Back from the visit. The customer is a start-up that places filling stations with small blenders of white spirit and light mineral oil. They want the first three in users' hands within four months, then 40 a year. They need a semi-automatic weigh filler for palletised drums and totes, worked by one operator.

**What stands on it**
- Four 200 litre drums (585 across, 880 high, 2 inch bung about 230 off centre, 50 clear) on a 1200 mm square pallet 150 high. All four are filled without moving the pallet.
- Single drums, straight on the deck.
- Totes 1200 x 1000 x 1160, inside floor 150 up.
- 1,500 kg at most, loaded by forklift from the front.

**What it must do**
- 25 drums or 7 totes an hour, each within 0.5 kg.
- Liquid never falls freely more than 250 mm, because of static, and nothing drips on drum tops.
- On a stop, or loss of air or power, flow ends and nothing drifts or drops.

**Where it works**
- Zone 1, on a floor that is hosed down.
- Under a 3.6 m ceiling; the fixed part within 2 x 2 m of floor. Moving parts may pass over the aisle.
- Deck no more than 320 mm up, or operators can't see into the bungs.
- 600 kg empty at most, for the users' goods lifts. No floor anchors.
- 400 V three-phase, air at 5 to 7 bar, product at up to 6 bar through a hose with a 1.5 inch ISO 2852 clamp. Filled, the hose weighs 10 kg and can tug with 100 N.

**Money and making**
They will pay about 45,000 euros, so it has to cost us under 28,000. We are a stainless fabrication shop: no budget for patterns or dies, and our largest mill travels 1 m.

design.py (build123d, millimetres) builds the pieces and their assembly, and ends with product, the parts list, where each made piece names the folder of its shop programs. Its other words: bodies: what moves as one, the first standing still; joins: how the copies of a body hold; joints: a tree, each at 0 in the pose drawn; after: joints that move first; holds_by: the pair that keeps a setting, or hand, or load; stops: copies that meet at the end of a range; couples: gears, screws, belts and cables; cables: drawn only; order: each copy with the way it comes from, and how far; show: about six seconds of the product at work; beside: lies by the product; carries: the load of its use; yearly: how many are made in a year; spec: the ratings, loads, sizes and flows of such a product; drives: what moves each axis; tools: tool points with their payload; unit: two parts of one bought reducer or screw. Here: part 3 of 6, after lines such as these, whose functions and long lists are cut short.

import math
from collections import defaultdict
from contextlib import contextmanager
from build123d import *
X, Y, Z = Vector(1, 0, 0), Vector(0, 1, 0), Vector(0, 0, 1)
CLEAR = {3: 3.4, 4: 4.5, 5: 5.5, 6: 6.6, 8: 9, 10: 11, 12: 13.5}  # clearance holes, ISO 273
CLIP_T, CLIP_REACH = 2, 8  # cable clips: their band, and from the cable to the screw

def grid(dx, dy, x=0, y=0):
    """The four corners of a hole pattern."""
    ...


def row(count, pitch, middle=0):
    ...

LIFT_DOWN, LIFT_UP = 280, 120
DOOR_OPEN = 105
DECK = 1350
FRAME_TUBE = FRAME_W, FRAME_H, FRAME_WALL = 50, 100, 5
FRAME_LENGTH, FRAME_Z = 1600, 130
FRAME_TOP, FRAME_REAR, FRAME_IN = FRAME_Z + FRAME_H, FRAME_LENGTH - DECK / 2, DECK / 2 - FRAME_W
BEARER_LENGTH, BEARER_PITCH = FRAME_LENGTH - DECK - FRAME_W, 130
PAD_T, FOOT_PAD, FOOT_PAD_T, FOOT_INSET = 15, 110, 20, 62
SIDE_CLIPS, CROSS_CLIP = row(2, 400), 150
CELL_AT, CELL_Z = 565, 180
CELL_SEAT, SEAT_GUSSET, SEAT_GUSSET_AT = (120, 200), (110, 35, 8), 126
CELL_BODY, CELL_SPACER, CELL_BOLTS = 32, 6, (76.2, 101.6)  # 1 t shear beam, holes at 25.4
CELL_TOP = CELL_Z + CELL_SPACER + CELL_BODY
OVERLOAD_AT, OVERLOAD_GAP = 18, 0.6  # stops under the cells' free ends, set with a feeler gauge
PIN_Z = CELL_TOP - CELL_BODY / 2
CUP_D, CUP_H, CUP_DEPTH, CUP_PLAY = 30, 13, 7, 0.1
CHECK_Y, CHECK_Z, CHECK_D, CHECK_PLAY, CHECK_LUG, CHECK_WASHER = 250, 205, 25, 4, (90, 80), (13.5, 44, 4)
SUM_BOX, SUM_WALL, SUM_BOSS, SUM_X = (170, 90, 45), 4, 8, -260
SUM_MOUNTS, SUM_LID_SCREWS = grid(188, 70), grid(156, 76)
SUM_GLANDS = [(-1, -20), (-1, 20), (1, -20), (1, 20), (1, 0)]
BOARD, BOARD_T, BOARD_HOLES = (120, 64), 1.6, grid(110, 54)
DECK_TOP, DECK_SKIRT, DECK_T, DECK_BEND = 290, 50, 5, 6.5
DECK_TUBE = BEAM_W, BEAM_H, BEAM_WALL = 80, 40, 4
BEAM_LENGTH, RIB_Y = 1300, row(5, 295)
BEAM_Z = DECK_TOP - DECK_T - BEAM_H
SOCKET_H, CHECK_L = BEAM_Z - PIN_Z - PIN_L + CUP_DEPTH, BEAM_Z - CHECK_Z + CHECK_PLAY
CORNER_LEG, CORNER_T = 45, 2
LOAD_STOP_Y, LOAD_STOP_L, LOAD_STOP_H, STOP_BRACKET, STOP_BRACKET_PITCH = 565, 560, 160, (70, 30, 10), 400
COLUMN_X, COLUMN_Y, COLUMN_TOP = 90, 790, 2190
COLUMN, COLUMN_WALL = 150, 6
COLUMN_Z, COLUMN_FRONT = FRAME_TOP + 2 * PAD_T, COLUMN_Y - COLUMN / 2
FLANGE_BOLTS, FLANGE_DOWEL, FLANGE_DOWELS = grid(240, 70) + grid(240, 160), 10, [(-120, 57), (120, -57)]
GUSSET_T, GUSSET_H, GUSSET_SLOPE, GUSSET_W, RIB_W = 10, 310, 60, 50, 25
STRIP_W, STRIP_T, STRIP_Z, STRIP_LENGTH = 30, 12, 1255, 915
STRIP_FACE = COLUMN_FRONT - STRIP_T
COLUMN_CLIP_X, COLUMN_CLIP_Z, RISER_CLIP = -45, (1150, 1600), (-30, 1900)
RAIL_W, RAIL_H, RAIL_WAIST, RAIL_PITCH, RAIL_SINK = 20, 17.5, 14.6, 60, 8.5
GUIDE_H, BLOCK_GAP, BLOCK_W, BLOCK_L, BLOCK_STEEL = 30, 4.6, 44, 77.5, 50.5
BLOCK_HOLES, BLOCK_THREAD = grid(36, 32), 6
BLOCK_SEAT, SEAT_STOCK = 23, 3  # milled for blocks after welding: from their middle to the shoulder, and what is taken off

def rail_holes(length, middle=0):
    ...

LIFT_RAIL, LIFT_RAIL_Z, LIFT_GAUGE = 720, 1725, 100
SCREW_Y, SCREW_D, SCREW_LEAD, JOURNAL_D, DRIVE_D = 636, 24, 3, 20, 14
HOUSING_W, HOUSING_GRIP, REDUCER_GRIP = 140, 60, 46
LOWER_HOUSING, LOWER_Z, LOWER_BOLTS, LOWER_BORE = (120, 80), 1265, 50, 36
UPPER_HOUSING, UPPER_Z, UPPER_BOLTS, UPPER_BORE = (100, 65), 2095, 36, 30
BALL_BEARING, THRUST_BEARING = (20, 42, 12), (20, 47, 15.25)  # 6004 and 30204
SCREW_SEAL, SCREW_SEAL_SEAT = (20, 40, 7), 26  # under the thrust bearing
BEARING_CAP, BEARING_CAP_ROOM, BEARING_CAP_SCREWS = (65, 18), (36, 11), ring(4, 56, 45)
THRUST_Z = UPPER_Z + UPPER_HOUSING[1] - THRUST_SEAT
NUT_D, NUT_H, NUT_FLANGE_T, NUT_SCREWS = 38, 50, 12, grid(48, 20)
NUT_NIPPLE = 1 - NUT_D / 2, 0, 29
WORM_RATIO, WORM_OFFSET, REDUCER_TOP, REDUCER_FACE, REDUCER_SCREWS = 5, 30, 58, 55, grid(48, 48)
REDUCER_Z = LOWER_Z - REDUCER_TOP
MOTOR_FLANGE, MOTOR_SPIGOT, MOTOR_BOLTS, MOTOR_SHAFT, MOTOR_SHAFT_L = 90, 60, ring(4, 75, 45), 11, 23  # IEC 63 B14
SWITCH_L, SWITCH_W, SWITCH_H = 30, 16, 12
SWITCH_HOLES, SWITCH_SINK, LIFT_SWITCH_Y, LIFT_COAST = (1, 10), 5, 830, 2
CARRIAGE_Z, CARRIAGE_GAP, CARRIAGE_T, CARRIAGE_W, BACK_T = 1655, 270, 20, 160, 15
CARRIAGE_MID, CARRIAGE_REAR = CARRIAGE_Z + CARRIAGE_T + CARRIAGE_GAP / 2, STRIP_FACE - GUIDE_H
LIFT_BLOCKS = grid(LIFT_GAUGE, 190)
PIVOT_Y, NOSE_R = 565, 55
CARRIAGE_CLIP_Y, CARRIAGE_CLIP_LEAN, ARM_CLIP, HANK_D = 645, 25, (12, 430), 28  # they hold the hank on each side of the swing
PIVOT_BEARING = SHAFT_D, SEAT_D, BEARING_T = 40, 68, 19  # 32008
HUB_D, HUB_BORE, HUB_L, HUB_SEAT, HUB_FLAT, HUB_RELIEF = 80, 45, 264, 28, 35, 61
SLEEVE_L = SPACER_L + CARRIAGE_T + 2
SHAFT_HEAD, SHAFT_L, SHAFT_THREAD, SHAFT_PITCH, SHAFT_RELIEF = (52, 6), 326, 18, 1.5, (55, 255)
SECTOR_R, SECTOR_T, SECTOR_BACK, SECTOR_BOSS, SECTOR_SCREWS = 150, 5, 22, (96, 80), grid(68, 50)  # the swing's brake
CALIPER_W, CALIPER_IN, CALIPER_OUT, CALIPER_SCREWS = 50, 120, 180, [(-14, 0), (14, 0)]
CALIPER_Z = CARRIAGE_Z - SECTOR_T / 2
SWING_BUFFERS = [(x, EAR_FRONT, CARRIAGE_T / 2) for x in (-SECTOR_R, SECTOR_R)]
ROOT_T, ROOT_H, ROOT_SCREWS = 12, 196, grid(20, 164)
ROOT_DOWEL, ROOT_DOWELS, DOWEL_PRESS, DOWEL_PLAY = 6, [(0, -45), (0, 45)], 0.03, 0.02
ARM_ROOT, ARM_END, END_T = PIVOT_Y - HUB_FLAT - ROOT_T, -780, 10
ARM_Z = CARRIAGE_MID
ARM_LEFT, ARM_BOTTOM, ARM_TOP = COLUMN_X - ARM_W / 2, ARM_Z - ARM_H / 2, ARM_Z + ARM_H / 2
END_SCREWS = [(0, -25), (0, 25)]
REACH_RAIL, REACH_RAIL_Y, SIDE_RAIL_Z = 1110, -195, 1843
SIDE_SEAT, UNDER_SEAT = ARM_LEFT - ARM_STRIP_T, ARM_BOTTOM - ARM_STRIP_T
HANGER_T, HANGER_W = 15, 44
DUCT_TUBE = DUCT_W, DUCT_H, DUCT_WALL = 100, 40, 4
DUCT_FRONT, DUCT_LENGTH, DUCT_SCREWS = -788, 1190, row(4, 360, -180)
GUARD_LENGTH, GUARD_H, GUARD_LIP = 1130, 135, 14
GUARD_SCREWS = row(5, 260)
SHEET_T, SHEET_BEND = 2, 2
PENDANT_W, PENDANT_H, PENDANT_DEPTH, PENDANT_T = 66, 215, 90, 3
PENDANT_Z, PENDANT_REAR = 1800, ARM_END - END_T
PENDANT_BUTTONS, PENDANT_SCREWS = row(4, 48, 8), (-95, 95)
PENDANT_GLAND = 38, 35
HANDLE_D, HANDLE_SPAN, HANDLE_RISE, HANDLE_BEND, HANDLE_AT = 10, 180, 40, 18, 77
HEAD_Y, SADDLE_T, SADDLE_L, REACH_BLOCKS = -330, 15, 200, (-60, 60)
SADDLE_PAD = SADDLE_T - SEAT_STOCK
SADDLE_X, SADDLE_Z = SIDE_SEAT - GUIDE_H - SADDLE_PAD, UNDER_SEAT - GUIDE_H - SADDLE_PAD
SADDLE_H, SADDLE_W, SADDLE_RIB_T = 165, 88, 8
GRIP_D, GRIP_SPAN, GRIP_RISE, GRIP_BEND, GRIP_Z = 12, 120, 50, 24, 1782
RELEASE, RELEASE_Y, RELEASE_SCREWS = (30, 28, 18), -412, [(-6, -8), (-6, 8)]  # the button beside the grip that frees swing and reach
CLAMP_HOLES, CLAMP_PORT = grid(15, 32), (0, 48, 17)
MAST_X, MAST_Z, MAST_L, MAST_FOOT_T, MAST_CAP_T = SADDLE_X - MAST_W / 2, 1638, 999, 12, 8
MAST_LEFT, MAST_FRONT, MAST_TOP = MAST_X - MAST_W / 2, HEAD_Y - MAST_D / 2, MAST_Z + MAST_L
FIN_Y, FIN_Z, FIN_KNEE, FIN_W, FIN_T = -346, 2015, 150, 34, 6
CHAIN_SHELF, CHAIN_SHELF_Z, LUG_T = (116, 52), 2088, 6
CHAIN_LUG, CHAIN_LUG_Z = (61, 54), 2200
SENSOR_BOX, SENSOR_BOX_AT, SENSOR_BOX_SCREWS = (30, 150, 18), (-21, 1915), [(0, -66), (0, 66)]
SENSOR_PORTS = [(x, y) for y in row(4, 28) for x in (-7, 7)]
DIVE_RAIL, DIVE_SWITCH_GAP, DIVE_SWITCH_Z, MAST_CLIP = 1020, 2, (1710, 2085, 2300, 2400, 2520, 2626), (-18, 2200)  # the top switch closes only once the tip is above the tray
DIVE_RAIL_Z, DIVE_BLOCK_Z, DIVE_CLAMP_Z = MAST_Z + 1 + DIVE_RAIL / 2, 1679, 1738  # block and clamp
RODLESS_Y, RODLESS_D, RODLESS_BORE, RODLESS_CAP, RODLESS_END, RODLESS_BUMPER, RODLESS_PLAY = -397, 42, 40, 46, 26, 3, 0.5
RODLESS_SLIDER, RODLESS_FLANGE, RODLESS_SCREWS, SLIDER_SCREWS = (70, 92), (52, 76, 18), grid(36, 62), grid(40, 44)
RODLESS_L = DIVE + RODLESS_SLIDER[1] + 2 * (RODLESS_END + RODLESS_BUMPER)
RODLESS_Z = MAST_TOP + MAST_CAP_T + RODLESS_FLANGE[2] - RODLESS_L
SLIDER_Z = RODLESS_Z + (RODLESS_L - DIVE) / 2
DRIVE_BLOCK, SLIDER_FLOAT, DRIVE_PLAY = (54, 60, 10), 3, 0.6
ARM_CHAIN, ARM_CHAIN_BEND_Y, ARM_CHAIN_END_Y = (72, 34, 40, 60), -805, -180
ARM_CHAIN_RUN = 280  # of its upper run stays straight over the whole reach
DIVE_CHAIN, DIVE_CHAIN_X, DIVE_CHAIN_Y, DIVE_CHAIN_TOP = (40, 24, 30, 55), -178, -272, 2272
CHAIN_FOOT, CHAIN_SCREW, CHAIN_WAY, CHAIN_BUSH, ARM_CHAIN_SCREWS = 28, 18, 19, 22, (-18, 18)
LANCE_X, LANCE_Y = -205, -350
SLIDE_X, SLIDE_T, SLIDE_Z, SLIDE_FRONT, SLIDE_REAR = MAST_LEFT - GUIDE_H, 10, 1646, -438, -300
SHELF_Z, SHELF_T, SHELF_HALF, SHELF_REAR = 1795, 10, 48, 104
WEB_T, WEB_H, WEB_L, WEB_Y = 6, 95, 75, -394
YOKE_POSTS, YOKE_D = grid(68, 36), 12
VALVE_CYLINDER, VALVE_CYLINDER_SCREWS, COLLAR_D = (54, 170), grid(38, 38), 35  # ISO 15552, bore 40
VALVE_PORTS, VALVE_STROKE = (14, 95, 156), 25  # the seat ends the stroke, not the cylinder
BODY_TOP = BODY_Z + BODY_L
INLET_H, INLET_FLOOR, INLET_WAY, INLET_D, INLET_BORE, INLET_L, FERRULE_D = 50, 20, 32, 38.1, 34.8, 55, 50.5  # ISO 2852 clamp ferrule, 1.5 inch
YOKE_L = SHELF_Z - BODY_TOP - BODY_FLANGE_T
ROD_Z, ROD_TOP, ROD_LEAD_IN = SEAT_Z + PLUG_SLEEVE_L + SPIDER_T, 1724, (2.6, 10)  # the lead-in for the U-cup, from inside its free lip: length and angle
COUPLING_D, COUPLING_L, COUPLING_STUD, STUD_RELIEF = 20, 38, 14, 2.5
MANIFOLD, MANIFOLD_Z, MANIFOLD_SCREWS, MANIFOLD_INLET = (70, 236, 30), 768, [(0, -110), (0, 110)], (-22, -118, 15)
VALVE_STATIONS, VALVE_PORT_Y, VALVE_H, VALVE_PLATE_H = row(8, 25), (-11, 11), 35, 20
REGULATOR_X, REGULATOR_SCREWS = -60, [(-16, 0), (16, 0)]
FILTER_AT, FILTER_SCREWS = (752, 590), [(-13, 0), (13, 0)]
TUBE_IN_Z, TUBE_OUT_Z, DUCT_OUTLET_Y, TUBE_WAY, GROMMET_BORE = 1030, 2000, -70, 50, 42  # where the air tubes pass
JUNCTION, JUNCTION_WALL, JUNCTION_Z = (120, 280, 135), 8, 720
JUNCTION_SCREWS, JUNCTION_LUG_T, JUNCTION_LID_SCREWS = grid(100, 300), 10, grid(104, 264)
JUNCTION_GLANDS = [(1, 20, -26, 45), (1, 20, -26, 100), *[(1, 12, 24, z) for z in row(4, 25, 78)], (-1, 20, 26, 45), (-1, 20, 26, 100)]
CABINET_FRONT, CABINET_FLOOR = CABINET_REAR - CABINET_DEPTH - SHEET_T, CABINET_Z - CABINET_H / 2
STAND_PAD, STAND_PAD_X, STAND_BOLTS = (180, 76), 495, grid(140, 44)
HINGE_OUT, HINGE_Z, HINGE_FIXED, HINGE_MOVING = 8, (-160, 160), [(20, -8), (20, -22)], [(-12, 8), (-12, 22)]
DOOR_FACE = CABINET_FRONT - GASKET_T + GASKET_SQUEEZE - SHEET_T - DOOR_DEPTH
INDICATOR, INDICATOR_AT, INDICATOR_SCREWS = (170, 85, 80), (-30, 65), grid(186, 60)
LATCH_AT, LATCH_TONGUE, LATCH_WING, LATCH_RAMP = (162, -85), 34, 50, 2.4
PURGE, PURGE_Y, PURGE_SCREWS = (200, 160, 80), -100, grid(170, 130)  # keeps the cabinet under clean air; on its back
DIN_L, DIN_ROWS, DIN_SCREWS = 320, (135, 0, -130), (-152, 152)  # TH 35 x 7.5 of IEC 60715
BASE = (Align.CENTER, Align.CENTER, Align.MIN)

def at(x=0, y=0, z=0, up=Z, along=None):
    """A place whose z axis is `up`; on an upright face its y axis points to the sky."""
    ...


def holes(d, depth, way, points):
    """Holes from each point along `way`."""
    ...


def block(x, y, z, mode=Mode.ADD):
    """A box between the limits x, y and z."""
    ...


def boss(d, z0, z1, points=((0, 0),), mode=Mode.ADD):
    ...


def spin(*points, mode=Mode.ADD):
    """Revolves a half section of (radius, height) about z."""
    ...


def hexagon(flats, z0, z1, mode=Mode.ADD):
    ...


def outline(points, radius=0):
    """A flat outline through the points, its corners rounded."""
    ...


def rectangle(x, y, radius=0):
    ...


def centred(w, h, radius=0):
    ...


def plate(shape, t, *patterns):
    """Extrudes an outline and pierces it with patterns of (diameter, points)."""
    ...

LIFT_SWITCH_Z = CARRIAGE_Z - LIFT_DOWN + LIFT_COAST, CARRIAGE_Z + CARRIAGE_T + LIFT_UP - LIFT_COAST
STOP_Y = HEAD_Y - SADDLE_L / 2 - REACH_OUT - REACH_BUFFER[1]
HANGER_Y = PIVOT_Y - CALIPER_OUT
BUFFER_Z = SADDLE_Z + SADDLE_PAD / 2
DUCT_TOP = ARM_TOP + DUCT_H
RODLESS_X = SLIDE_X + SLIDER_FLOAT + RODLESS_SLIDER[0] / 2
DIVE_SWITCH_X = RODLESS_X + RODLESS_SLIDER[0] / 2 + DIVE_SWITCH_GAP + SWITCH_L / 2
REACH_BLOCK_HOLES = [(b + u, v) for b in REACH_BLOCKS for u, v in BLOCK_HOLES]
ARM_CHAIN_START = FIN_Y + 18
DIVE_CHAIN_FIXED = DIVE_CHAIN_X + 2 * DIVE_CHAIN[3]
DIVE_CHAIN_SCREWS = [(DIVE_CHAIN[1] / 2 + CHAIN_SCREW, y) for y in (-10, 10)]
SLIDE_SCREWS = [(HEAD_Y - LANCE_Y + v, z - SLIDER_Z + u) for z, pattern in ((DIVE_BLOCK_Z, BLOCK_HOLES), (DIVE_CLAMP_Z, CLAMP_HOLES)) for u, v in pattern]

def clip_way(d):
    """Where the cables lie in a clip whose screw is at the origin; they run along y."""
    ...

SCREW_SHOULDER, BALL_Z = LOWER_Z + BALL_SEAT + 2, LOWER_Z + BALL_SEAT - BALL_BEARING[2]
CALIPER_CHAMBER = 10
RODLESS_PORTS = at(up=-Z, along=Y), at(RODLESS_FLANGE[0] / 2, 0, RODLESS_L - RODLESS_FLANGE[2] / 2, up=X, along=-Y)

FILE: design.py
def make_manifold():
    with BuildPart() as manifold:
        plate(centred(*MANIFOLD[:2], 2), MANIFOLD[2], (CLEAR[6], MANIFOLD_SCREWS))
        holes(8, 12, Y, [MANIFOLD_INLET])
        with Locations(*[at(x, -MANIFOLD[1] / 2, MANIFOLD[2] / 2, up=-Y) for x in (0, 22)]):
            Cone(7, 5, 22, align=BASE)  # silencers of the exhausts
    return manifold.part


def make_air_valve(outlets):
    ports = [(x, 0) for x in VALVE_PORT_Y[-outlets:]]
    with BuildPart() as valve:
        block((-40, 40), (-11, 11), (0, VALVE_H))
        boss(13, VALVE_H, VALVE_H + 17, ports)
        holes(6, 15, -Z, [(*p, VALVE_H + 17) for p in ports])
    return valve.part


def make_valve_coil():
    with BuildPart() as coil:
        block((40, 76), (-11, 11), (2, VALVE_H - 2))
        block((48, 74), (-10, 10), (VALVE_H - 2, VALVE_H + 22))  # plug
    return coil.part


def make_valve_plate():
    """Lies under a valve, with the knob of its regulator or throttles at the rear."""
    with BuildPart() as sandwich:
        block((-40, 40), (-11, 11), (0, VALVE_PLATE_H))
        with Locations(at(-40, 0, VALVE_PLATE_H / 2, up=-X)):
            Cylinder(8, 40, align=BASE)
    return sandwich.part


def make_regulator():
    with BuildPart() as regulator:
        extrude(centred(50, 50, 5), 48, dir=Z)
        spin((0, 48), (18, 48), (18, 58), (20, 58), (19, 100), (16, 104), (0, 104))
        with Locations(at(0, -25, 26, up=-Y)):
            Cylinder(7, 8, align=BASE)
            with Locations((0, 0, 8)):
                Cylinder(21, 20, align=BASE)  # gauge
        holes(5, 10, Z, REGULATOR_SCREWS)
        holes(8, 12, X, [(-25, 0, 24)])
        holes(8, 12, -Y, [(0, 25, 24)])
    return regulator.part


def make_air_filter():
    with BuildPart() as unit:
        plate(centred(40, 36, 3), 40, (CLEAR[5], FILTER_SCREWS))
        with Locations(at(0, -18, 21, up=-Y)):
            Cylinder(17, 50, align=BASE)
            Cylinder(5, 62, align=BASE)  # bowl and drain
        boss(12, 40, 46)
        extrude(Pos(0, 0, 46) * centred(8, 34, 3), 12, dir=Z)  # shut-off knob
        holes(8, 8, X, [(-20, 9, 26)])
        holes(8, 8, -X, [(20, 9, 26)])
    return unit.part


def energy_chain(path, width, height, pitch):
    """Side bands of pinned links along a path in the xy plane, with a crossbar on each side of each link."""
    count = round(path.length / pitch)
    pins = [path @ (k / count) for k in range(count + 1)]
    links = [Location((a + b) / 2, math.degrees(math.atan2((b - a).Y, (b - a).X))) for a, b in zip(pins, pins[1:])]
    with BuildSketch(mode=Mode.PRIVATE) as band:
        with Locations(*pins):
            Circle(height / 2)
        with Locations(*links):
            Rectangle(0.9 * pitch, 0.84 * height)
    with BuildSketch(mode=Mode.PRIVATE) as bars:
        with Locations(*links):
            with Locations((0, 0.36 * height), (0, -0.36 * height)):
                Rectangle(0.55 * pitch, 0.1 * height)
    for side in (-1, 1):
        extrude(Pos(0, 0, side * width / 2) * band.sketch, 4, dir=Z * -side)
    extrude(bars.sketch, width / 2 - 2, both=True)


def make_chain_bend(width, height, pitch, r):
    """The links in the bend, which travels half as far as the chain's moving end; the origin is its middle, and it arches toward +y."""
    with BuildPart() as chain:
        with BuildLine(mode=Mode.PRIVATE) as path:
            ThreePointArc((-r, 0), (0, r), (r, 0))
        energy_chain(path.wire(), width, height, pitch)
    return chain.part


ARM_CHAIN_Z = DUCT_TOP + 0.5 + ARM_CHAIN[1] / 2 + ARM_CHAIN[3]
# The part of the upper run that goes with the head, as (y, z): from its bracket down toward the bend
UPPER_RUN = [(ARM_CHAIN_START, CHAIN_SHELF_Z + ARM_CHAIN[1] / 2), (ARM_CHAIN_START - 1.2 * ARM_CHAIN[2], CHAIN_SHELF_Z + ARM_CHAIN[1] / 2),
             (ARM_CHAIN_START - ARM_CHAIN_RUN, ARM_CHAIN_Z + ARM_CHAIN[3] + 15)]


def arm_chain_foot(x, y):
    """The plate of an end bracket; y is its underside."""
    block((x - 8, x + CHAIN_FOOT), (y, y + 3), (-ARM_CHAIN[0] / 2, ARM_CHAIN[0] / 2))
    holes(CLEAR[4], 3, Y, [(x + CHAIN_SCREW, y, z) for z in ARM_CHAIN_SCREWS])


def make_arm_chain():
    """The origin is the pin of its bracket, x the machine's y."""
    width, height, pitch, _ = ARM_CHAIN
    with BuildPart() as chain:
        with BuildLine(mode=Mode.PRIVATE) as path:
            Polyline(*[Vector(point) - Vector(UPPER_RUN[0]) for point in UPPER_RUN])
        energy_chain(path.wire(), width, height, pitch)
        arm_chain_foot(0, -height / 2)
    return chain.part


def make_arm_chain_bracket():
    width, height, _, _ = ARM_CHAIN
    with BuildPart() as bracket:
        for side in (-1, 1):
            extrude(Pos(0, 0, side * width / 2) * rectangle((-height / 2, 10), (0, height), 8), 4, dir=Z * -side)
        arm_chain_foot(0, 0)
    return bracket.part


def make_dive_chain_bracket():
    """Two cheeks outside the first link, on a foot with a bush through the plate that it stands on."""
    width, height, _, _ = DIVE_CHAIN
    out = width / 2 + 4
    with BuildPart() as bracket:
        for side in (-1, 1):
            extrude(Pos(0, 0, side * out) * rectangle((-height / 2, height / 2), (0, height), 2), 3.5, dir=Z * -side)
        block((-height / 2, height / 2 + CHAIN_FOOT), (0, 3), (-out, out))
        with Locations(at(up=-Y)):
            Cylinder(CHAIN_BUSH / 2, SHELF_T, align=BASE)
        holes(CHAIN_WAY, SHELF_T + 3, -Y, [(0, 3, 0)])
        holes(CLEAR[5], 3, Y, [(u, 0, z) for u, z in DIVE_CHAIN_SCREWS])
    return bracket.part


def make_inlet_ferrule():
    r, bore, lip = INLET_D / 2, INLET_BORE / 2, FERRULE_D / 2
    with BuildPart() as ferrule:
        spin((bore, 0), (r, 0), (r, INLET_L - 5.1), (lip, INLET_L - 2.85), (lip, INLET_L), (22.5, INLET_L), (21.75, INLET_L - 0.8), (21, INLET_L), (bore, INLET_L))
    return ferrule.part


# ---------------------------------------------------------------- bought: electrics


def make_junction_box():
    w, h, depth = JUNCTION
    with BuildPart() as case:
        extrude(centred(w, h, 8), depth, dir=Z)
        extrude(Pos(0, 0, JUNCTION_WALL) * centred(w - 2 * JUNCTION_WALL, h - 2 * JUNCTION_WALL, 16), depth, dir=Z, mode=Mode.SUBTRACT)
        block((-20, 20), (-80, 80), (JUNCTION_WALL, JUNCTION_WALL + 30))  # its terminals
        for x, y in JUNCTION_SCREWS:  # its lugs lie outside the sealed room
            plate(Pos(x, y - math.copysign(3, y)) * centred(18, 26, 4), JUNCTION_LUG_T, (CLEAR[6], [(x, y)]))
        holes(6, 16, -Z, [(*p, depth) for p in JUNCTION_LID_SCREWS])
        for side, d, x, z in JUNCTION_GLANDS:
            holes(d, JUNCTION_WALL + 2, Y * -side, [(x, side * h / 2, z)])
    return case.part


def make_junction_lid():
    with BuildPart() as lid:
        plate(centred(*JUNCTION[:2], 8), 8, (CLEAR[6], JUNCTION_LID_SCREWS))
    return lid.part


PURGE_ENTRIES = [at(x, -PURGE[1] / 2, PURGE[2] / 2, up=-Y) for x in row(3, 60)]


def make_purge_unit():
    """Its nozzle passes the cabinet's wall, which lies on z = 0; mains in, air in and mains out are below."""
    w, h, depth = PURGE
    with BuildPart() as purge:
        extrude(centred(w, h, 10), depth, dir=Z)
        boss(20, -10, 0)
        holes(8, 10, Z, [(0, 0, -10)])
        holes(6, 12, Z, PURGE_SCREWS)
        with Locations(*PURGE_ENTRIES):
            Cylinder(11, 24, align=BASE)
    return purge.part


def make_purge_vent():
    with BuildPart() as vent:
        boss(20, -9, 0)
        hexagon(30, 0, 10)
        boss(36, 10, 40)
        holes(12, 30, Z, [(0, 0, -9)])
    return vent.part


def make_sensor_box():
    with BuildPart() as box:
        plate(centred(*SENSOR_BOX[:2], 5), SENSOR_BOX[2], (CLEAR[4], SENSOR_BOX_SCREWS))
        boss(11, SENSOR_BOX[2], SENSOR_BOX[2] + 4, SENSOR_PORTS)
        holes(4, 8, -Z, [(*p, SENSOR_BOX[2] + 4) for p in SENSOR_PORTS])
    return box.part


def make_push_button(mushroom=False):
    with BuildPart() as button:
        spin((0, -14), (11, -14), (11, 0), (14.75, 0), (14.75, 9), (13.5, 11), (11.8, 11), (11.8, 9), (11.2, 9), (11.2, 12), (0, 12.5))
        if mushroom:
            spin((0, 12), (9, 12), (9, 20), (20, 22), (20, 32), (14, 37), (0, 39))
    return button.part


def make_contact_block():
    """Screws on to a button's barrel from behind the panel, which lies on z = 0."""
    with BuildPart() as contacts:
        boss(29, -8, 0)
        extrude(Pos(0, 0, -8) * centred(30, 40, 2), 40, dir=-Z)
        holes(22, 14, -Z, [(0, 0)])
    return contacts.part


def make_main_switch_knob():
    with BuildPart() as knob:
        boss(22, -14, 0)
        extrude(centred(48, 48, 4), 6, dir=Z)
        boss(40, 6, 16)
        extrude(Pos(0, 0, 16) * centred(10, 40, 4), 16, dir=Z)
    return knob.part


MAIN_SWITCH_POLES = [(-25, y, z) for z in (-18, -46) for y in row(4, 12)]


def make_main_switch():
    """Screws on to its knob from behind the wall, which lies on z = 0; its terminals face -x."""
    with BuildPart() as switch:
        boss(30, -8, 0)
        extrude(Pos(0, 0, -8) * centred(50, 52, 2), 48, dir=-Z)
        holes(22, 14, -Z, [(0, 0)])
        holes(4, 4, X, MAIN_SWITCH_POLES)
    return switch.part


def make_indicator():
    w, h, depth = INDICATOR
    with BuildPart() as indicator:
        extrude(centred(w, h, 2), depth, dir=-Z)
        extrude(centred(w + 30, h + 20, 5), 10, dir=Z)
        block((-70, 70), (-5, 35), (9, 10), Mode.SUBTRACT)  # display
        boss(16, 10, 11, [(x, -27) for x in row(6, 25)])  # keys
        holes(4, 7, Z, INDICATOR_SCREWS)
    return indicator.part


def make_din_rail():
    half = [(13.5, 0), (13.5, 6.5), (17.5, 6.5), (17.5, 7.5), (12.5, 7.5), (12.5, 1)]
    with BuildPart() as rail:
        extrude(Plane.YZ * outline(half + [(-y, z) for y, z in half[::-1]]), DIN_L / 2, both=True)
        holes(CLEAR[4], 1, Z, [(x, 0) for x in DIN_SCREWS])
    return rail.part


def make_din_unit(width, height, depth, poles, tiers=1):
    """A housing that clips over the lips of a DIN rail, with a row of terminals on each shoulder, and on top for a second tier."""
    x, shoulder = (-width / 2, width / 2), 0.7 * depth
    with BuildPart() as unit:
        block(x, (-height / 2, height / 2), (4, shoulder))
        block(x, (14 - height / 2, height / 2 - 14), (shoulder, depth))
        block(x, (-17.5, 17.5), (6.5, 7.5), Mode.SUBTRACT)
        block(x, (-16.7, 16.7), (4, 6.5), Mode.SUBTRACT)
        for inset, z in [(7, shoulder), (21, depth)][:tiers]:
            holes(4, 4, -Z, [(u, v, z) for u in row(poles, width / poles) for v in (inset - height / 2, height / 2 - inset)])
    return unit.part


def hinge_leaf(z, y, screws):
    """A knuckle on the z axis with its leaf, whose face lies on x = HINGE_OUT."""
    boss(12, *z)
    block((0, HINGE_OUT), y, z)
    holes(4, HINGE_OUT, X, [(0, u, v) for u, v in screws])


def make_fixed_hinge():
    with BuildPart() as hinge:
        hinge_leaf((-30, 0), (4, 30), HINGE_FIXED)
        boss(6, 0, 24)
        with Locations(Rot(0, 0, -DOOR_OPEN)):  # the finger that stops the door
            block((0, HINGE_OUT), (-20, -3), (-30, -2))
    return hinge.part


def make_moving_hinge():
    with BuildPart() as hinge:
        hinge_leaf((0, 30), (-20, -3), HINGE_MOVING)
        boss(6.1, 0, 26, mode=Mode.SUBTRACT)
    return hinge.part


LATCH_GRIP = CABINET_FRONT + SHEET_T + 0.2 - DOOR_FACE


def make_latch_barrel():
    with BuildPart() as barrel:
        spin((5.05, -18), (10, -18), (10, 0), (14, 0), (13, 5), (5.05, 5))
    return barrel.part


def make_latch_spindle():
    with BuildPart() as spindle:
        boss(10, -18, 5)
        boss(14, -LATCH_GRIP, -18)
        boss(16, 5, 10)
        extrude(Pos(0, 0, 10) * centred(6, LATCH_WING, 2), 16, dir=Z)  # wing
        block((-4, 4), (-4, 4), (-LATCH_GRIP - 2.8, -LATCH_GRIP))
        holes(5, 12, Z, [(0, 0, -LATCH_GRIP - 3)])
    return spindle.part


def make_latch_tongue():
    with BuildPart() as tongue:
        extrude(rectangle((-9, 9), (-LATCH_TONGUE, 9), 4), 3, dir=Z)
        block((-4, 4), (-4, 4), (0, 3), Mode.SUBTRACT)
        for side in (-1, 1):  # ramps that draw the door on to its gasket
            extrude(Face(Wire.make_polygon([(side, -12, 3), (9 * side, -12, 3), (9 * side, -12, 3 - LATCH_RAMP)])), LATCH_TONGUE, dir=-Y, mode=Mode.SUBTRACT)
    return tongue.part


# ---------------------------------------------------------------- where each copy sits, and the order in which it goes in

PLACES, BODIES, JOINS, ORDER = defaultdict(list), defaultdict(list), [], []
_open_steps, _open_bodies = [ORDER], ["base"]


@contextmanager
def group(name, way=Z, travel=300):
    """What is fitted inside is built aside, and then goes in as one."""
    _open_steps.append([])
    yield
    steps = _open_steps.pop()
    _open_steps[-1] += [{"group": name, "steps": steps}, {"put": ["@" + name], "from": list(way), "travel": travel}]


@contextmanager
def moving_with(body):
    _open_bodies.append(body)
    yield
    _open_bodies.pop()


def copy_of(piece, place, body=None):
    PLACES[piece].append(place)
    BODIES[body or _open_bodies[-1]].append(name := f"{piece}-{len(PLACES[piece])}")
    return name


def step(names, way, travel, **more):
    _open_steps[-1].append({"put": names, "from": [round(v, 6) for v in way], "travel": travel, **more})
    return names


def axis_of(place):
    return Plane(place).z_dir


def fit(piece, places, way=None, travel=100, weld=(), **more):
    """Fits copies of a piece, each from `way` or else along its own z axis, and welds them to the copies named."""
    ways = defaultdict(list)
    names = [copy_of(piece, place) for place in (places if isinstance(places, list) else [places])]
    for name, place in zip(names, PLACES[piece][-len(names):]):
        ways[tuple(round(v, 6) for v in way or axis_of(place))].append(name)
    for direction, some in ways.items():
        step(some, direction, travel, **more)
    join("weld", names, weld)
    return names


def unit(parts, way, travel=100, **more):
    """Fits the parts (piece, place, body) of one bought unit together."""
    return step([copy_of(*part) for part in parts], way, travel, **more)


def join(how, some, others):
    JOINS.extend([a, b, how] for a in some for b in others)


def screws(kind, d, length, face, points, z=0, up=Z, travel=0, **more):
    """Screws whose heads bear at height z on a piece placed at `face`."""
    return fit(f"{kind} M{d}x{length}", [face * at(*p, *[z][:3 - len(p)], up=up) for p in points], travel=travel or length + 2, **more)


def washered(d, length, face, points, z=0, up=Z):
    """Cap screws on plain washers, 1 thick."""
    fit(f"Washer M{d}", [face * at(*p, z, up=up) for p in points], travel=10)
    screws("Cap screw", d, length, face, points, z + up.Z, up)


def earth_lug(place):
    """Clamps a lug on the M6 stud there; returns the mouth of its barrel."""
    for piece, z in (("Cable lug", 0), ("Spring washer", 1), ("Nut M6", 2.6)):
        fit(piece, place * Pos(0, 0, z), travel=15)
    return place * at(22, 0, 3.2, up=X)


def earth_stud(host, place):
    fit("Weld stud", place, travel=20, weld=host)
    return earth_lug(place * Pos(0, 0, 1))


def cable_clip(d, place, screw=6):
    """Returns the middle of its loop."""
    fit(f"Cable clip {d}", place, travel=30)
    screws("Button screw", 4, screw, place, [(0, 0)], CLIP_T)
    return (place * Pos(clip_way(d))).position


def guide(name, length, place, blocks, body):
    """A profile rail with its blocks; these are run aside to reach the screws under them."""
    parts = unit([(f"{name} rail", place), *[(f"{name} block", place * Pos(x), body) for x in blocks]], axis_of(place))
    return parts, place, length, blocks


def clamped_guide(name, length, place, riders, body):
    """A profile rail with blocks and a clamp (piece, place along it), which are run on to it from its end."""
    with group(f"{name.lower()} guide", axis_of(place), 100):
        parts = fit(f"{name} rail", place)
        with moving_with(body):
            for piece, x in riders:
                parts += fit(piece, place * Pos(x), -Plane(place).x_dir, length)
    return parts, place, length, [x for _, x in riders]


def screw_down(rail, screw, shift):
    (_, *names), place, length, blocks = rail
    covered = [x for x in rail_holes(length) if any(abs(x - b) < BLOCK_L / 2 + 6 for b in blocks)]
    screws("Cap screw", 5, screw, place, [(x, 0) for x in rail_holes(length) if x not in covered], RAIL_H - RAIL_SINK)
    screws("Cap screw", 5, screw, place, [(x, 0) for x in covered], RAIL_H - RAIL_SINK, aside={name: list(Plane(place).x_dir * shift) for name in names})


def taper_bearing(name, place, cup_body, cone_body, seat):
    cup, cone = unit([(f"{name} cup", place, cup_body), (f"{name} cone", place, cone_body)], axis_of(place), 60)
    join("press", [cup], seat)
    return cone


def button(piece, face, points):
    fit(piece, [face * Pos(*p) for p in points], travel=30)
    fit("Contact block", [face * Pos(*p, -SHEET_T) for p in points], -axis_of(face), 30)


COLUMN_AT, PIVOT_AT, SCREW_AXIS, LANCE_AT = Pos(COLUMN_X, COLUMN_Y), Pos(COLUMN_X, PIVOT_Y), Pos(COLUMN_X, SCREW_Y), Pos(LANCE_X, LANCE_Y)
FRAME_MID, EDGE = FRAME_Z + FRAME_H / 2, DECK / 2 - FRAME_W / 2
FEET = [Pos(x * (DECK / 2 - FOOT_INSET), y) * Rot(0, 0, 90 * k) for k, (x, y) in enumerate(
    ((-1, FOOT_INSET - DECK / 2), (1, FOOT_INSET - DECK / 2), (1, FRAME_REAR - FOOT_INSET), (-1, FRAME_REAR - FOOT_INSET)))]
CELLS = [Pos(x, y, CELL_Z) * Rot(0, 0, 180 * (y > 0)) for x, y in grid(2 * CELL_AT, 2 * CELL_AT)]
CHECKS = grid(2 * CELL_AT, 2 * CHECK_Y)

# Every screw and stud goes in with medium-strength thread locker, which also seals it and keeps stainless from galling.

# The frame: MIG welded, then painted
with group("frame"):
    right, left = fit("Side rail", [at(EDGE, FRAME_REAR, FRAME_MID, up=-Y), at(-EDGE, -DECK / 2, FRAME_MID, up=Y)], Z)
    front, = fit("End rail", at(DECK / 2, -EDGE, FRAME_MID, up=-X), Z, weld=[left, right])
    cross, = fit("Cross rail", at(-FRAME_IN, EDGE, FRAME_MID, up=X), Z, weld=[left, right])
    rear, = fit("End rail", at(-DECK / 2, FRAME_REAR - FRAME_W / 2, FRAME_MID, up=X), Z, weld=[left, right])
    bearers = fit("Column bearer", [at(x, DECK / 2, FRAME_MID, up=Y) for x in row(2, BEARER_PITCH, COLUMN_X)], Z, weld=[cross, rear])
    for foot, rails in zip(FEET, ((left, front), (right, front), (right, rear), (left, rear))):
        fit("Foot pad", foot * Pos(0, 0, FRAME_Z - FOOT_PAD_T), -Z, weld=rails)
    for cell, rails in zip(CELLS, ((left, front), (left, cross), (right, front), (right, cross))):
        seat = fit("Cell seat", cell * Pos(0, 0, -PAD_T), weld=rails)
        side, y = math.copysign(1, cell.position.X), (cell * Pos(0, SEAT_GUSSET_AT)).position.Y
        fit("Seat gusset", at(side * FRAME_IN, y, CELL_Z - PAD_T, up=Y * side) * Pos(0, 0, -SEAT_GUSSET[2] / 2), -Z, weld=[*seat, rails[0]])
    for x, y in CHECKS:
        fit("Check lug", Pos(x, y, CHECK_Z) * Rot(0, 0, 180 * (x < 0)), weld=[right if x > 0 else left])
    fit("Stand pad", at(STAND_PAD_X, FRAME_REAR, FRAME_MID, up=Y), weld=[rear])
    FRAME_EARTH = earth_stud([rear], Pos(600, FRAME_REAR - FRAME_W / 2, FRAME_TOP))
    DRUM_EARTH = earth_stud([rear], at(-520, FRAME_REAR - FRAME_W, FRAME_MID, up=-Y, along=-Z))
    column_pad = fit("Column pad", COLUMN_AT * Pos(0, 0, FRAME_TOP), weld=[*bearers, rear])
    with group("feet", -Z, 60):
        fit("Levelling foot", FEET)
        fit("Nut M20", [foot * Pos(0, 0, FRAME_Z - FOOT_PAD_T - 18) for foot in FEET])

# The scale
cells = fit("Load cell", CELLS)
for cell in CELLS:
    screws("Bolt", 12, 50, cell, [(0, y) for y in CELL_BOLTS], CELL_TOP - CELL_Z)
pins = fit("Load pin", [cell * Pos(0, 0, PIN_Z - CELL_Z) for cell in CELLS])
for pin, cell in zip(pins, cells):
    join("rests", [pin], [cell])
with group("overload stops", -Z, 60):
    fit("Bolt M12x35", [cell * at(0, OVERLOAD_AT, CELL_SPACER - OVERLOAD_GAP - 35, up=-Z) for cell in CELLS])
    fit("Nut M12", [cell * at(0, OVERLOAD_AT, -PAD_T, up=-Z) for cell in CELLS], Z)
SUM_AT = at(SUM_X, DECK / 2, FRAME_MID, up=Y, along=X)  # in the open bay behind the deck, so that the corners are trimmed with the deck on
fit("Summing box", SUM_AT)
screws("Cap screw", 5, 10, SUM_AT, SUM_MOUNTS, SUM_WALL, travel=50)
fit("Summing board", SUM_AT * Pos(0, 0, SUM_WALL + SUM_BOSS))
screws("Cap screw", 3, 8, SUM_AT, BOARD_HOLES, SUM_WALL + SUM_BOSS + BOARD_T, travel=50)
fit("Gland M12", [SUM_AT * at(side * SUM_BOX[0] / 2, y, 28, up=X * side) for side, y in SUM_GLANDS], travel=20)
fit("Summing lid", SUM_AT * Pos(0, 0, SUM_BOX[2]))
screws("Cap screw", 4, 12, SUM_AT, SUM_LID_SCREWS, SUM_BOX[2] + 3)
CELL_CLIPS = {side: [cable_clip(5, at(side * FRAME_IN, FRAME_REAR - FRAME_LENGTH / 2 + y, FRAME_MID, up=X * -side, along=Z)) for y in SIDE_CLIPS] for side in (-1, 1)}
PAIR_CLIP = cable_clip(10, at(CROSS_CLIP, FRAME_IN, FRAME_MID, up=-Y, along=Z))

# The deck: TIG stitch welds. It weighs on the four rocker pins alone; a cup that is 2 out of place leans its pin by 4 degrees.
with group("deck"):
    deck = fit("Deck plate", at(0, 0, DECK_TOP, up=-Z))
    beams = fit("Deck beam", [at(x, -BEAM_LENGTH / 2, BEAM_Z + BEAM_H / 2, up=Y) for x in (-CELL_AT, CELL_AT)], -Z, weld=deck)
    fit("Deck rib", [at(BEAM_W / 2 - CELL_AT, y, BEAM_Z + BEAM_H / 2, up=X) for y in RIB_Y], -Z, weld=deck + beams)
    for cell, pin in zip(CELLS, pins):
        socket = fit("Deck socket", at(cell.position.X, cell.position.Y, BEAM_Z, up=-Z), weld=[beams[cell.position.X > 0]])
        cup = fit("Load cup", at(cell.position.X, cell.position.Y, BEAM_Z - SOCKET_H + CUP_H, up=-Z), travel=30)
        join("glue", cup, socket)
        join("rests", cup, [pin])
    for x, y in CHECKS:
        fit("Check post", Pos(x, y, BEAM_Z - CHECK_L), -Z, weld=[beams[x > 0]])
    out = DECK / 2 + CORNER_T
    fit("Deck corner", [Rot(0, 0, 90 * k) * at(out - CORNER_LEG / 2, out, DECK_TOP - DECK_SKIRT / 2, up=-Y) for k in range(4)], Z, weld=deck)
    # The load stop is short enough for the lowered lance to swing round its left end
    brackets = fit("Stop bracket", [at(x - STOP_BRACKET[2] / 2, LOAD_STOP_Y, DECK_TOP, up=X) for x in row(2, STOP_BRACKET_PITCH)], Z, weld=deck)
    fit("Load stop", at(-LOAD_STOP_L / 2, LOAD_STOP_Y - BEAM_H / 2, DECK_TOP + LOAD_STOP_H - BEAM_W / 2, up=X, along=Z), -Y, weld=brackets)
fit("Check washer", [at(x, y, BEAM_Z - CHECK_L, up=-Z) for x, y in CHECKS], travel=20)
screws("Bolt", 12, 20, Pos(), CHECKS, BEAM_Z - CHECK_L - CHECK_WASHER[2], -Z)

# The column: TIG welded; both strips are then faced in one set-up, and drilled
join("press", fit("Dowel 10x28", [COLUMN_AT * Pos(*p, FRAME_TOP) for p in FLANGE_DOWELS], travel=30), column_pad)
with group("column"):
    flange = fit("Column flange", COLUMN_AT * Pos(0, 0, FRAME_TOP + PAD_T))
    column = fit("Column", COLUMN_AT * Pos(0, 0, COLUMN_Z), weld=flange)
    for piece, turns in (("Side gusset", (0, 180)), ("Narrow gusset", (90, 270))):
        fit(piece, [COLUMN_AT * Rot(0, 0, a) * at(COLUMN / 2, GUSSET_T / 2, COLUMN_Z, up=-Y) for a in turns], Z, weld=flange + column)
    fit("Column cap", COLUMN_AT * Pos(0, 0, COLUMN_TOP), weld=column)
    fit("Rail strip", [Pos(x, STRIP_FACE, STRIP_Z) for x in row(2, LIFT_GAUGE, COLUMN_X)], -Y, weld=column)
    COLUMN_EARTH = earth_stud(column, COLUMN_AT * at(45, COLUMN / 2, 460, up=Y, along=-Z))
    BOND_START = earth_stud(column, COLUMN_AT * at(COLUMN / 2, 35, TUBE_OUT_Z - 70, up=X, along=-Z))
fit("Washer M12", [COLUMN_AT * Pos(*p, COLUMN_Z) for p in FLANGE_BOLTS], travel=20)
screws("Bolt", 12, 30, COLUMN_AT, FLANGE_BOLTS, COLUMN_Z + 2.5)
fit("Column grommet", [COLUMN_AT * at(side * COLUMN / 2, 0, z, up=X * side) for side, z in ((-1, TUBE_IN_Z), (1, TUBE_OUT_Z))], travel=20)

# A1, the lift
for x in row(2, LIFT_GAUGE, COLUMN_X):
    blocks = sorted({CARRIAGE_MID + z - LIFT_RAIL_Z for _, z in LIFT_BLOCKS})
    screw_down(guide("Lift", LIFT_RAIL, at(x, STRIP_FACE, LIFT_RAIL_Z, up=-Y, along=Z), blocks, "carriage"), 20, -LIFT_DOWN)
lift_switches = [at(COLUMN_X - COLUMN / 2, LIFT_SWITCH_Y, z, up=-X, along=Y) for z in LIFT_SWITCH_Z]
BACK_AT = at(COLUMN_X, CARRIAGE_REAR - BACK_T + SEAT_STOCK, CARRIAGE_MID, up=Y)
with moving_with("carriage"):
    with group("carriage", -Y, 400):
        back = fit("Carriage back", BACK_AT)
        fit("Carriage bottom", PIVOT_AT * Pos(0, 0, CARRIAGE_Z), -Z, weld=back)
        fit("Carriage top", PIVOT_AT * Pos(0, 0, CARRIAGE_MID + CARRIAGE_GAP / 2), weld=back)
    washered(5, 18, BACK_AT, [(x + v, y + u) for x, y in LIFT_BLOCKS for u, v in BLOCK_HOLES], 0, -Z)
    CARRIAGE_CLIP_AT = at(COLUMN_X + CARRIAGE_W / 2, CARRIAGE_CLIP_Y, CARRIAGE_MID + (CARRIAGE_GAP + CARRIAGE_T) / 2, up=X) * Rot(0, 0, CARRIAGE_CLIP_LEAN)
    CARRIAGE_CLIP = cable_clip(HANK_D, CARRIAGE_CLIP_AT)

# A2, the swing
with group("pivot", -Y, 200):
    with moving_with("arm"):
        hub = fit("Pivot hub", PIVOT_AT * Pos(0, 0, ARM_Z))
    for way, sleeve in ((-Z, "Pivot spacer"), (Z, None)):
        end = PIVOT_AT * at(0, 0, ARM_Z + way.Z * HUB_L / 2, up=way)
        taper_bearing("Pivot bearing", end * Pos(0, 0, -HUB_SEAT), "arm", "carriage", hub)
        with moving_with("arm"):
            join("press", fit("Lip seal", end * Rot(180, 0, 0), way, 30), hub)
        if sleeve:
            with moving_with("carriage"):
                fit(sleeve, end * Pos(0, 0, BEARING_T - HUB_SEAT), travel=30)
with moving_with("carriage"):
    fit("Pivot shaft", PIVOT_AT * Pos(0, 0, CARRIAGE_Z), -Z, SHAFT_L + 5)  # the cones slide on it, so that the nut can set them
    sleeve_z = ARM_Z + HUB_L / 2 - HUB_SEAT + BEARING_T
    fit("Pivot sleeve", PIVOT_AT * Pos(0, 0, sleeve_z), travel=60)
    fit("Pivot lock nut", PIVOT_AT * Pos(0, 0, sleeve_z + SLEEVE_L), travel=30)
    swing_buffers = fit("Swing buffer", [PIVOT_AT * at(x, y, CARRIAGE_Z + z, up=-Y) for x, y, z in SWING_BUFFERS], travel=20)
    fit("Brake sector", PIVOT_AT * Pos(0, 0, CARRIAGE_Z - SECTOR_T), -Z, 30)
    screws("Cap screw", 8, 16, PIVOT_AT, SECTOR_SCREWS, CARRIAGE_Z - SECTOR_T, -Z)

# The lift's drive
with moving_with("carriage"):
    lift_screw, lift_nut = unit([("Lift screw", SCREW_AXIS * Pos(0, 0, SCREW_SHOULDER), "screw"), ("Lift nut", SCREW_AXIS * Pos(0, 0, CARRIAGE_Z))], -Z, 540)
    screws("Cap screw", 6, 25, SCREW_AXIS, NUT_SCREWS, CARRIAGE_Z - NUT_FLANGE_T, -Z)
    fit("Grease nipple", SCREW_AXIS * Pos(0, 0, CARRIAGE_Z) * at(*NUT_NIPPLE, up=-X), travel=20)
with group("lower bearing", -Z, 200):
    housing = fit("Lower housing", SCREW_AXIS * Pos(0, 0, LOWER_Z))
    seat = SCREW_AXIS * Pos(0, 0, BALL_Z)
    outer, inner = unit([("Screw bearing outer ring", seat), ("Screw bearing inner ring", seat, "screw")], -Z, 30)
    join("press", [outer], housing)
    join("press", [inner], [lift_screw])
housing = fit("Upper housing", SCREW_AXIS * Pos(0, 0, UPPER_Z))
for z, (depth, height), pitch in ((LOWER_Z, LOWER_HOUSING, LOWER_BOLTS), (UPPER_Z, UPPER_HOUSING, UPPER_BOLTS)):
    screws("Cap screw", 8, 70, at(COLUMN_X, STRIP_FACE, z + height / 2, up=-Y), grid(LIFT_GAUGE, pitch), HOUSING_GRIP)
CAP_AT = SCREW_AXIS * Pos(0, 0, UPPER_Z + UPPER_HOUSING[1])
join("press", fit("Screw seal", CAP_AT * Pos(0, 0, -SCREW_SEAL_SEAT), travel=50), housing)
join("press", [taper_bearing("Thrust bearing", SCREW_AXIS * Pos(0, 0, THRUST_Z), "base", "screw", housing)], [lift_screw])
with moving_with("screw"):
    fit("Screw lock nut", SCREW_AXIS * Pos(0, 0, THRUST_Z + THRUST_BEARING[2]), travel=30)
    fit("Screw lock nut", SCREW_AXIS * at(0, 0, BALL_Z, up=-Z), travel=110)  # below the housing, where a hook spanner reaches it
fit("Bearing cap", CAP_AT, travel=30)
screws("Cap screw", 4, 25, CAP_AT, BEARING_CAP_SCREWS, BEARING_CAP[1])
fit("Grease nipple", CAP_AT * Pos(0, 0, BEARING_CAP[1]), travel=20)
# The motor lies to the left, behind the load and clear of the swing's brake
REDUCER_AT, MOTOR_AT = SCREW_AXIS * Pos(0, 0, REDUCER_Z), at(COLUMN_X - REDUCER_FACE, SCREW_Y + WORM_OFFSET, REDUCER_Z, up=X)
with group("gear motor", -Z, 150):
    unit([("Reducer housing", REDUCER_AT * Rot(0, 0, -90)), ("Reducer wheel", REDUCER_AT, "screw"), ("Reducer worm", MOTOR_AT, "rotor")], Z)
    unit([("Motor housing", MOTOR_AT), ("Motor cowl", MOTOR_AT), ("Motor shaft", MOTOR_AT, "rotor")], -X, 50)
    screws("Bolt", 5, 12, MOTOR_AT, MOTOR_BOLTS, 6)
screws("Cap screw", 6, 55, SCREW_AXIS, REDUCER_SCREWS, LOWER_Z + REDUCER_GRIP, travel=110)
fit("Lift switch", lift_switches, travel=30)
for place in lift_switches:
    screws("Cap screw", 4, 12, place, [(x, 0) for x in SWITCH_HOLES], SWITCH_H - SWITCH_SINK)
COLUMN_CLIPS = [cable_clip(d, COLUMN_AT * at(COLUMN_CLIP_X, COLUMN / 2, z, up=Y, along=X)) for d, z in zip((10, 5), COLUMN_CLIP_Z)]
RISER = cable_clip(12, COLUMN_AT * at(COLUMN / 2, *RISER_CLIP, up=X))

# The arm: TIG welded; then the strips for A3's rails are faced, square to each other, and tapped through with the tube
SIDE_RAIL, UNDER_RAIL = at(SIDE_SEAT, REACH_RAIL_Y, SIDE_RAIL_Z, up=-X, along=Y), at(COLUMN_X, REACH_RAIL_Y, UNDER_SEAT, up=-Z, along=Y)
ROOT_AT, CALIPER_AT = at(COLUMN_X, ARM_ROOT + ROOT_T, ARM_Z, up=-Y), Pos(COLUMN_X, HANGER_Y, CALIPER_Z)
DUCT_AT, PENDANT_AT = at(COLUMN_X, DUCT_FRONT, ARM_TOP + DUCT_H / 2, up=Y), at(COLUMN_X, PENDANT_REAR, PENDANT_Z, up=-Y)
PENDANT_SIDES = [at(COLUMN_X + x, PENDANT_REAR, PENDANT_Z, up=-X) for x in (-PENDANT_W / 2, PENDANT_W / 2 + PENDANT_T)]
with moving_with("arm"):
    join("press", fit("Dowel 6x20", [ROOT_AT * Pos(*p, -10) for p in ROOT_DOWELS], travel=25), hub)
    with group("arm", -Y, 200):
        arm = fit("Arm", at(COLUMN_X, ARM_ROOT, ARM_Z, up=-Y))
        fit("Arm root", ROOT_AT, Y, weld=arm)
        fit("Arm end", at(COLUMN_X, ARM_END, ARM_Z, up=-Y), weld=arm)
        fit("Caliper hanger", at(COLUMN_X, HANGER_Y, ARM_BOTTOM, up=-Y), -Z, weld=arm)
        fit("Reach stop", at(COLUMN_X, STOP_Y, ARM_BOTTOM, up=-Y), -Z, weld=arm)
        for piece in ("Front strip", "Rear strip"):
            fit(piece, [SIDE_RAIL, UNDER_RAIL], weld=arm)
        pads = [CALIPER_AT * at(0, CALIPER_OUT - SECTOR_R + 14, way.Z * SECTOR_T / 2, up=way) for way in (Z, -Z)]
        unit([("Caliper", CALIPER_AT), *[("Brake pad", pad) for pad in pads]], Y, 50)
        screws("Cap screw", 6, 25, CALIPER_AT * at(up=-Y), CALIPER_SCREWS, HANGER_T)
        BRAKE_ELBOW = CALIPER_AT * at(0, CALIPER_CHAMBER, -70, up=-Z)
        fit("Elbow G1_8", BRAKE_ELBOW, travel=20)
        middle = HEAD_Y - REACH_RAIL_Y
        front, rear = (middle + y for y in REACH_BLOCKS)
        CLAMP_AT = UNDER_RAIL * Pos(middle)
        screw_down(guide("Reach", REACH_RAIL, SIDE_RAIL, [front, rear], "head"), 18, 300)
        screw_down(clamped_guide("Reach", REACH_RAIL, UNDER_RAIL, [("Reach block", rear), ("Rail clamp", middle), ("Reach block", front)], "head"), 18, 300)
        reach_buffers = fit("Reach buffer", [at(COLUMN_X, HANGER_Y - HANGER_T, BUFFER_Z, up=-Y), at(COLUMN_X, STOP_Y, BUFFER_Z, up=Y)], travel=20)
    screws("Cap screw", 10, 25, ROOT_AT, ROOT_SCREWS, ROOT_T)
    duct = fit("Duct", DUCT_AT, Z)
    join("press", fit("Duct bush", DUCT_AT * Pos(0, 0, DUCT_LENGTH), travel=20), duct)
    fit("Duct grommet", Pos(COLUMN_X, DUCT_OUTLET_Y, DUCT_TOP), travel=20)
    screws("Cap screw", 5, 10, Pos(COLUMN_X, 0), [(0, y) for y in DUCT_SCREWS], ARM_TOP + DUCT_WALL)
    ROOT_CLIP = cable_clip(HANK_D, Pos(COLUMN_X + ARM_CLIP[0], ARM_CLIP[1], ARM_TOP))
    guards = [at(COLUMN_X + side * DUCT_W / 2, DUCT_FRONT + GUARD_LENGTH / 2, ARM_TOP + GUARD_H / 2, up=X * side) for side in (-1, 1)]
    guard_screws = [(x, (DUCT_H - GUARD_H) / 2) for x in GUARD_SCREWS]
    fit("Chain guard", guards)
    screws("Button screw", 4, 6, guards[0], guard_screws, SHEET_T)
    GUARD_CLIPS = [cable_clip(6, guards[1] * at(*p, SHEET_T, along=Y), 8) for p in guard_screws]  # for the pendant's lead, outside the chain's trough
    pendant_back = fit("Pendant back", PENDANT_AT)
    screws("Cap screw", 8, 20, PENDANT_AT, [(x, y + ARM_Z - PENDANT_Z) for x, y in END_SCREWS], END_T)
    join("glue", fit("Pendant seal", PENDANT_AT * Pos(0, 0, END_T), travel=30), pendant_back)
    with group("pendant", -Y):
        right = fit("Pendant right", PENDANT_SIDES[1])
        fit("Handle", PENDANT_SIDES[1] * at(HANDLE_AT, up=-Z))
        screws("Button screw", 5, 10, PENDANT_SIDES[1], [(HANDLE_AT, y) for y in row(2, HANDLE_SPAN)], PENDANT_T)
        face = fit("Pendant face", at(COLUMN_X, PENDANT_REAR - PENDANT_DEPTH, PENDANT_Z, up=Y), -X, weld=right)
        fit("Pendant left", PENDANT_SIDES[0], weld=face)
        PENDANT_GLAND_AT = PENDANT_SIDES[1] * at(*PENDANT_GLAND, up=-Z)
        fit("Barrier gland", PENDANT_GLAND_AT, travel=30)
        fit("Gland nut", PENDANT_SIDES[1] * Pos(*PENDANT_GLAND, PENDANT_T), travel=15)
        BUTTON_FACE = PENDANT_AT * Pos(0, 0, PENDANT_DEPTH)
        for piece, y in zip(("Black button", "Stop button", "Green button", "Black button"), PENDANT_BUTTONS):
            button(piece, BUTTON_FACE, [(0, y)])
    screws("Button screw", 5, 10, PENDANT_SIDES[0], [(END_T / 2, y) for y in PENDANT_SCREWS], PENDANT_T)
    screws("Button screw", 5, 10, PENDANT_SIDES[1], [(END_T / 2, y) for y in PENDANT_SCREWS], 0, -Z)

# The head: mast and saddle are TIG welded; then both seats of the saddle are milled in one lie, and the holes drilled
MAST_AT, SIDE_AT, FLOOR_AT = Pos(MAST_X, HEAD_Y), at(SADDLE_X, HEAD_Y, SADDLE_Z, up=X), Pos(COLUMN_X, HEAD_Y, SADDLE_Z)
SENSOR_BOX_PLACE, RODLESS_AT = at(SENSOR_BOX_AT[0], MAST_FRONT, SENSOR_BOX_AT[1], up=-Y), Pos(RODLESS_X, RODLESS_Y, RODLESS_Z)
RELEASE_AT, DIVE_RAIL_AT = at(SADDLE_X, RELEASE_Y, GRIP_Z, up=-X), at(MAST_LEFT, HEAD_Y, DIVE_RAIL_Z, up=-X, along=Z)
with moving_with("head"):
    with group("mast", -X):
        mast = fit("Mast", MAST_AT * Pos(0, 0, MAST_Z))
        foot = fit("Mast foot", MAST_AT * Pos(0, 0, MAST_Z - MAST_FOOT_T), -Z, weld=mast)
        fit("Mast cap", MAST_AT * Pos(0, 0, MAST_TOP), weld=mast)
        side = fit("Saddle side", SIDE_AT, weld=mast)
        floor = fit("Saddle floor", FLOOR_AT, X, weld=side)
        fit("Head grip", at(SADDLE_X + SADDLE_PAD / 2, HEAD_Y - SADDLE_L / 2, GRIP_Z, up=-Y), weld=side)
        fit("Saddle rib", at(SADDLE_X, MAST_FRONT + SADDLE_RIB_T, MAST_Z, up=-Y), X, weld=floor + foot)
        fin = fit("Mast fin", at(SADDLE_X, FIN_Y, FIN_Z, up=-Y), X, weld=mast)
        fit("Chain shelf", Pos(SADDLE_X, FIN_Y, CHAIN_SHELF_Z - LUG_T), X, weld=mast + fin)
        LUG_AT = Pos(DIVE_CHAIN_FIXED, DIVE_CHAIN_Y, CHAIN_LUG_Z)
        fit("Chain lug", LUG_AT * Pos(0, 0, -LUG_T), Y, weld=mast)
    washered(5, 18, SIDE_AT, [(u, v + SIDE_RAIL_Z - SADDLE_Z) for u, v in REACH_BLOCK_HOLES], 0, -Z)
    washered(5, 18, FLOOR_AT, [(v, u) for u, v in REACH_BLOCK_HOLES + CLAMP_HOLES], 0, -Z)
    CLAMP_ELBOW = CLAMP_AT * at(*CLAMP_PORT, up=Y, along=X)
    fit("Elbow M5", CLAMP_ELBOW, travel=20)
    fit("Release button", RELEASE_AT, travel=40)
    screws("Cap screw", 4, 25, RELEASE_AT, RELEASE_SCREWS, RELEASE[2])

    # A4, the dive
    screw_down(clamped_guide("Dive", DIVE_RAIL, DIVE_RAIL_AT, [("Rail clamp", DIVE_CLAMP_Z - DIVE_RAIL_Z), ("Dive block", DIVE_BLOCK_Z - DIVE_RAIL_Z)], "lance"), 16, 300)
    unit([("Dive cylinder", RODLESS_AT), ("Dive slider", Pos(RODLESS_X, RODLESS_Y, SLIDER_Z), "lance")], Z, path=[[0, 0, MAST_Z - RODLESS_Z + 3], [-100, 0, 0]])
    screws("Cap screw", 5, 25, RODLESS_AT, RODLESS_SCREWS, RODLESS_L)
    DIVE_ELBOWS = [RODLESS_AT * port for port in RODLESS_PORTS]
    fit("Throttle elbow", DIVE_ELBOWS, travel=10)
    for z in DIVE_SWITCH_Z:
        fit("Dive switch", place := at(DIVE_SWITCH_X, MAST_FRONT, z, up=-Y), travel=30)  # its end looks at the slider
        screws("Cap screw", 4, 12, place, [(x, 0) for x in SWITCH_HOLES], SWITCH_H - SWITCH_SINK)
    UPPER_CLIP = cable_clip(12, at(MAST_CLIP[0], MAST_FRONT, MAST_CLIP[1], up=-Y, along=-X))
    fit("Sensor box", SENSOR_BOX_PLACE, travel=40)
    screws("Cap screw", 4, 25, SENSOR_BOX_PLACE, SENSOR_BOX_SCREWS, SENSOR_BOX[2])

# The lance's slide, and the cylinder of A5
SLIDE_AT, SHELF_AT = at(SLIDE_X - SLIDE_T, LANCE_Y, SLIDER_Z, up=X), LANCE_AT * Pos(0, 0, SHELF_Z)
VALVE_CYLINDER_AT = SHELF_AT * at(0, 0, SHELF_T, up=-Z)
with moving_with("lance"):
    DIVE_CLAMP_ELBOW = DIVE_RAIL_AT * Pos(DIVE_CLAMP_Z - DIVE_RAIL_Z) * at(*CLAMP_PORT, up=Y, along=Z)
    fit("Elbow M5", DIVE_CLAMP_ELBOW, travel=20)
    fit("Drive block", place := at(SLIDE_X + SLIDER_FLOAT, RODLESS_Y, SLIDER_Z, up=-X))
    screws("Cap screw", 5, 18, place, SLIDER_SCREWS, DRIVE_BLOCK[2])
    with group("slide", -X):
        slide = fit("Slide plate", SLIDE_AT)
        shelf = fit("Lance shelf", SHELF_AT, weld=slide)
        fit("Lance web", at(SLIDE_X - SLIDE_T, WEB_Y + WEB_T, SHELF_Z, up=-Y), -X, weld=slide + shelf)
        BOND_END = earth_stud(shelf, SHELF_AT * at(-30, 50, up=-Z))
    washered(5, 16, SLIDE_AT, SLIDE_SCREWS, 0, -Z)
    unit([("Valve cylinder", VALVE_CYLINDER_AT), ("Valve piston", VALVE_CYLINDER_AT, "plug")], Z)
    screws("Cap screw", 6, 20, SHELF_AT, VALVE_CYLINDER_SCREWS, 0, -Z, 70)
    fit("Yoke post", [LANCE_AT * Pos(*p, SHELF_Z - YOKE_L) for p in YOKE_POSTS], -Z)
    screws("Cap screw", 6, 20, SHELF_AT, YOKE_POSTS, SHELF_T)
    VALVE_ELBOWS = [VALVE_CYLINDER_AT * at(-VALVE_CYLINDER[0] / 2, 0, -z, up=-X) for z in VALVE_PORTS]
    fit("Elbow G1_4", VALVE_ELBOWS, travel=20)
with moving_with("plug"):
    fit("Rod nut", LANCE_AT * Pos(0, 0, ROD_TOP + COUPLING_L), -Z, 40)
    fit("Rod coupling", LANCE_AT * Pos(0, 0, ROD_TOP), -Z, 40)

# The lance: TIG butt welded under argon, built and leak-tested on the bench. The bonnet goes on last, over the rod's tapered end.
BONNET_AT = LANCE_AT * Pos(0, 0, BODY_TOP)
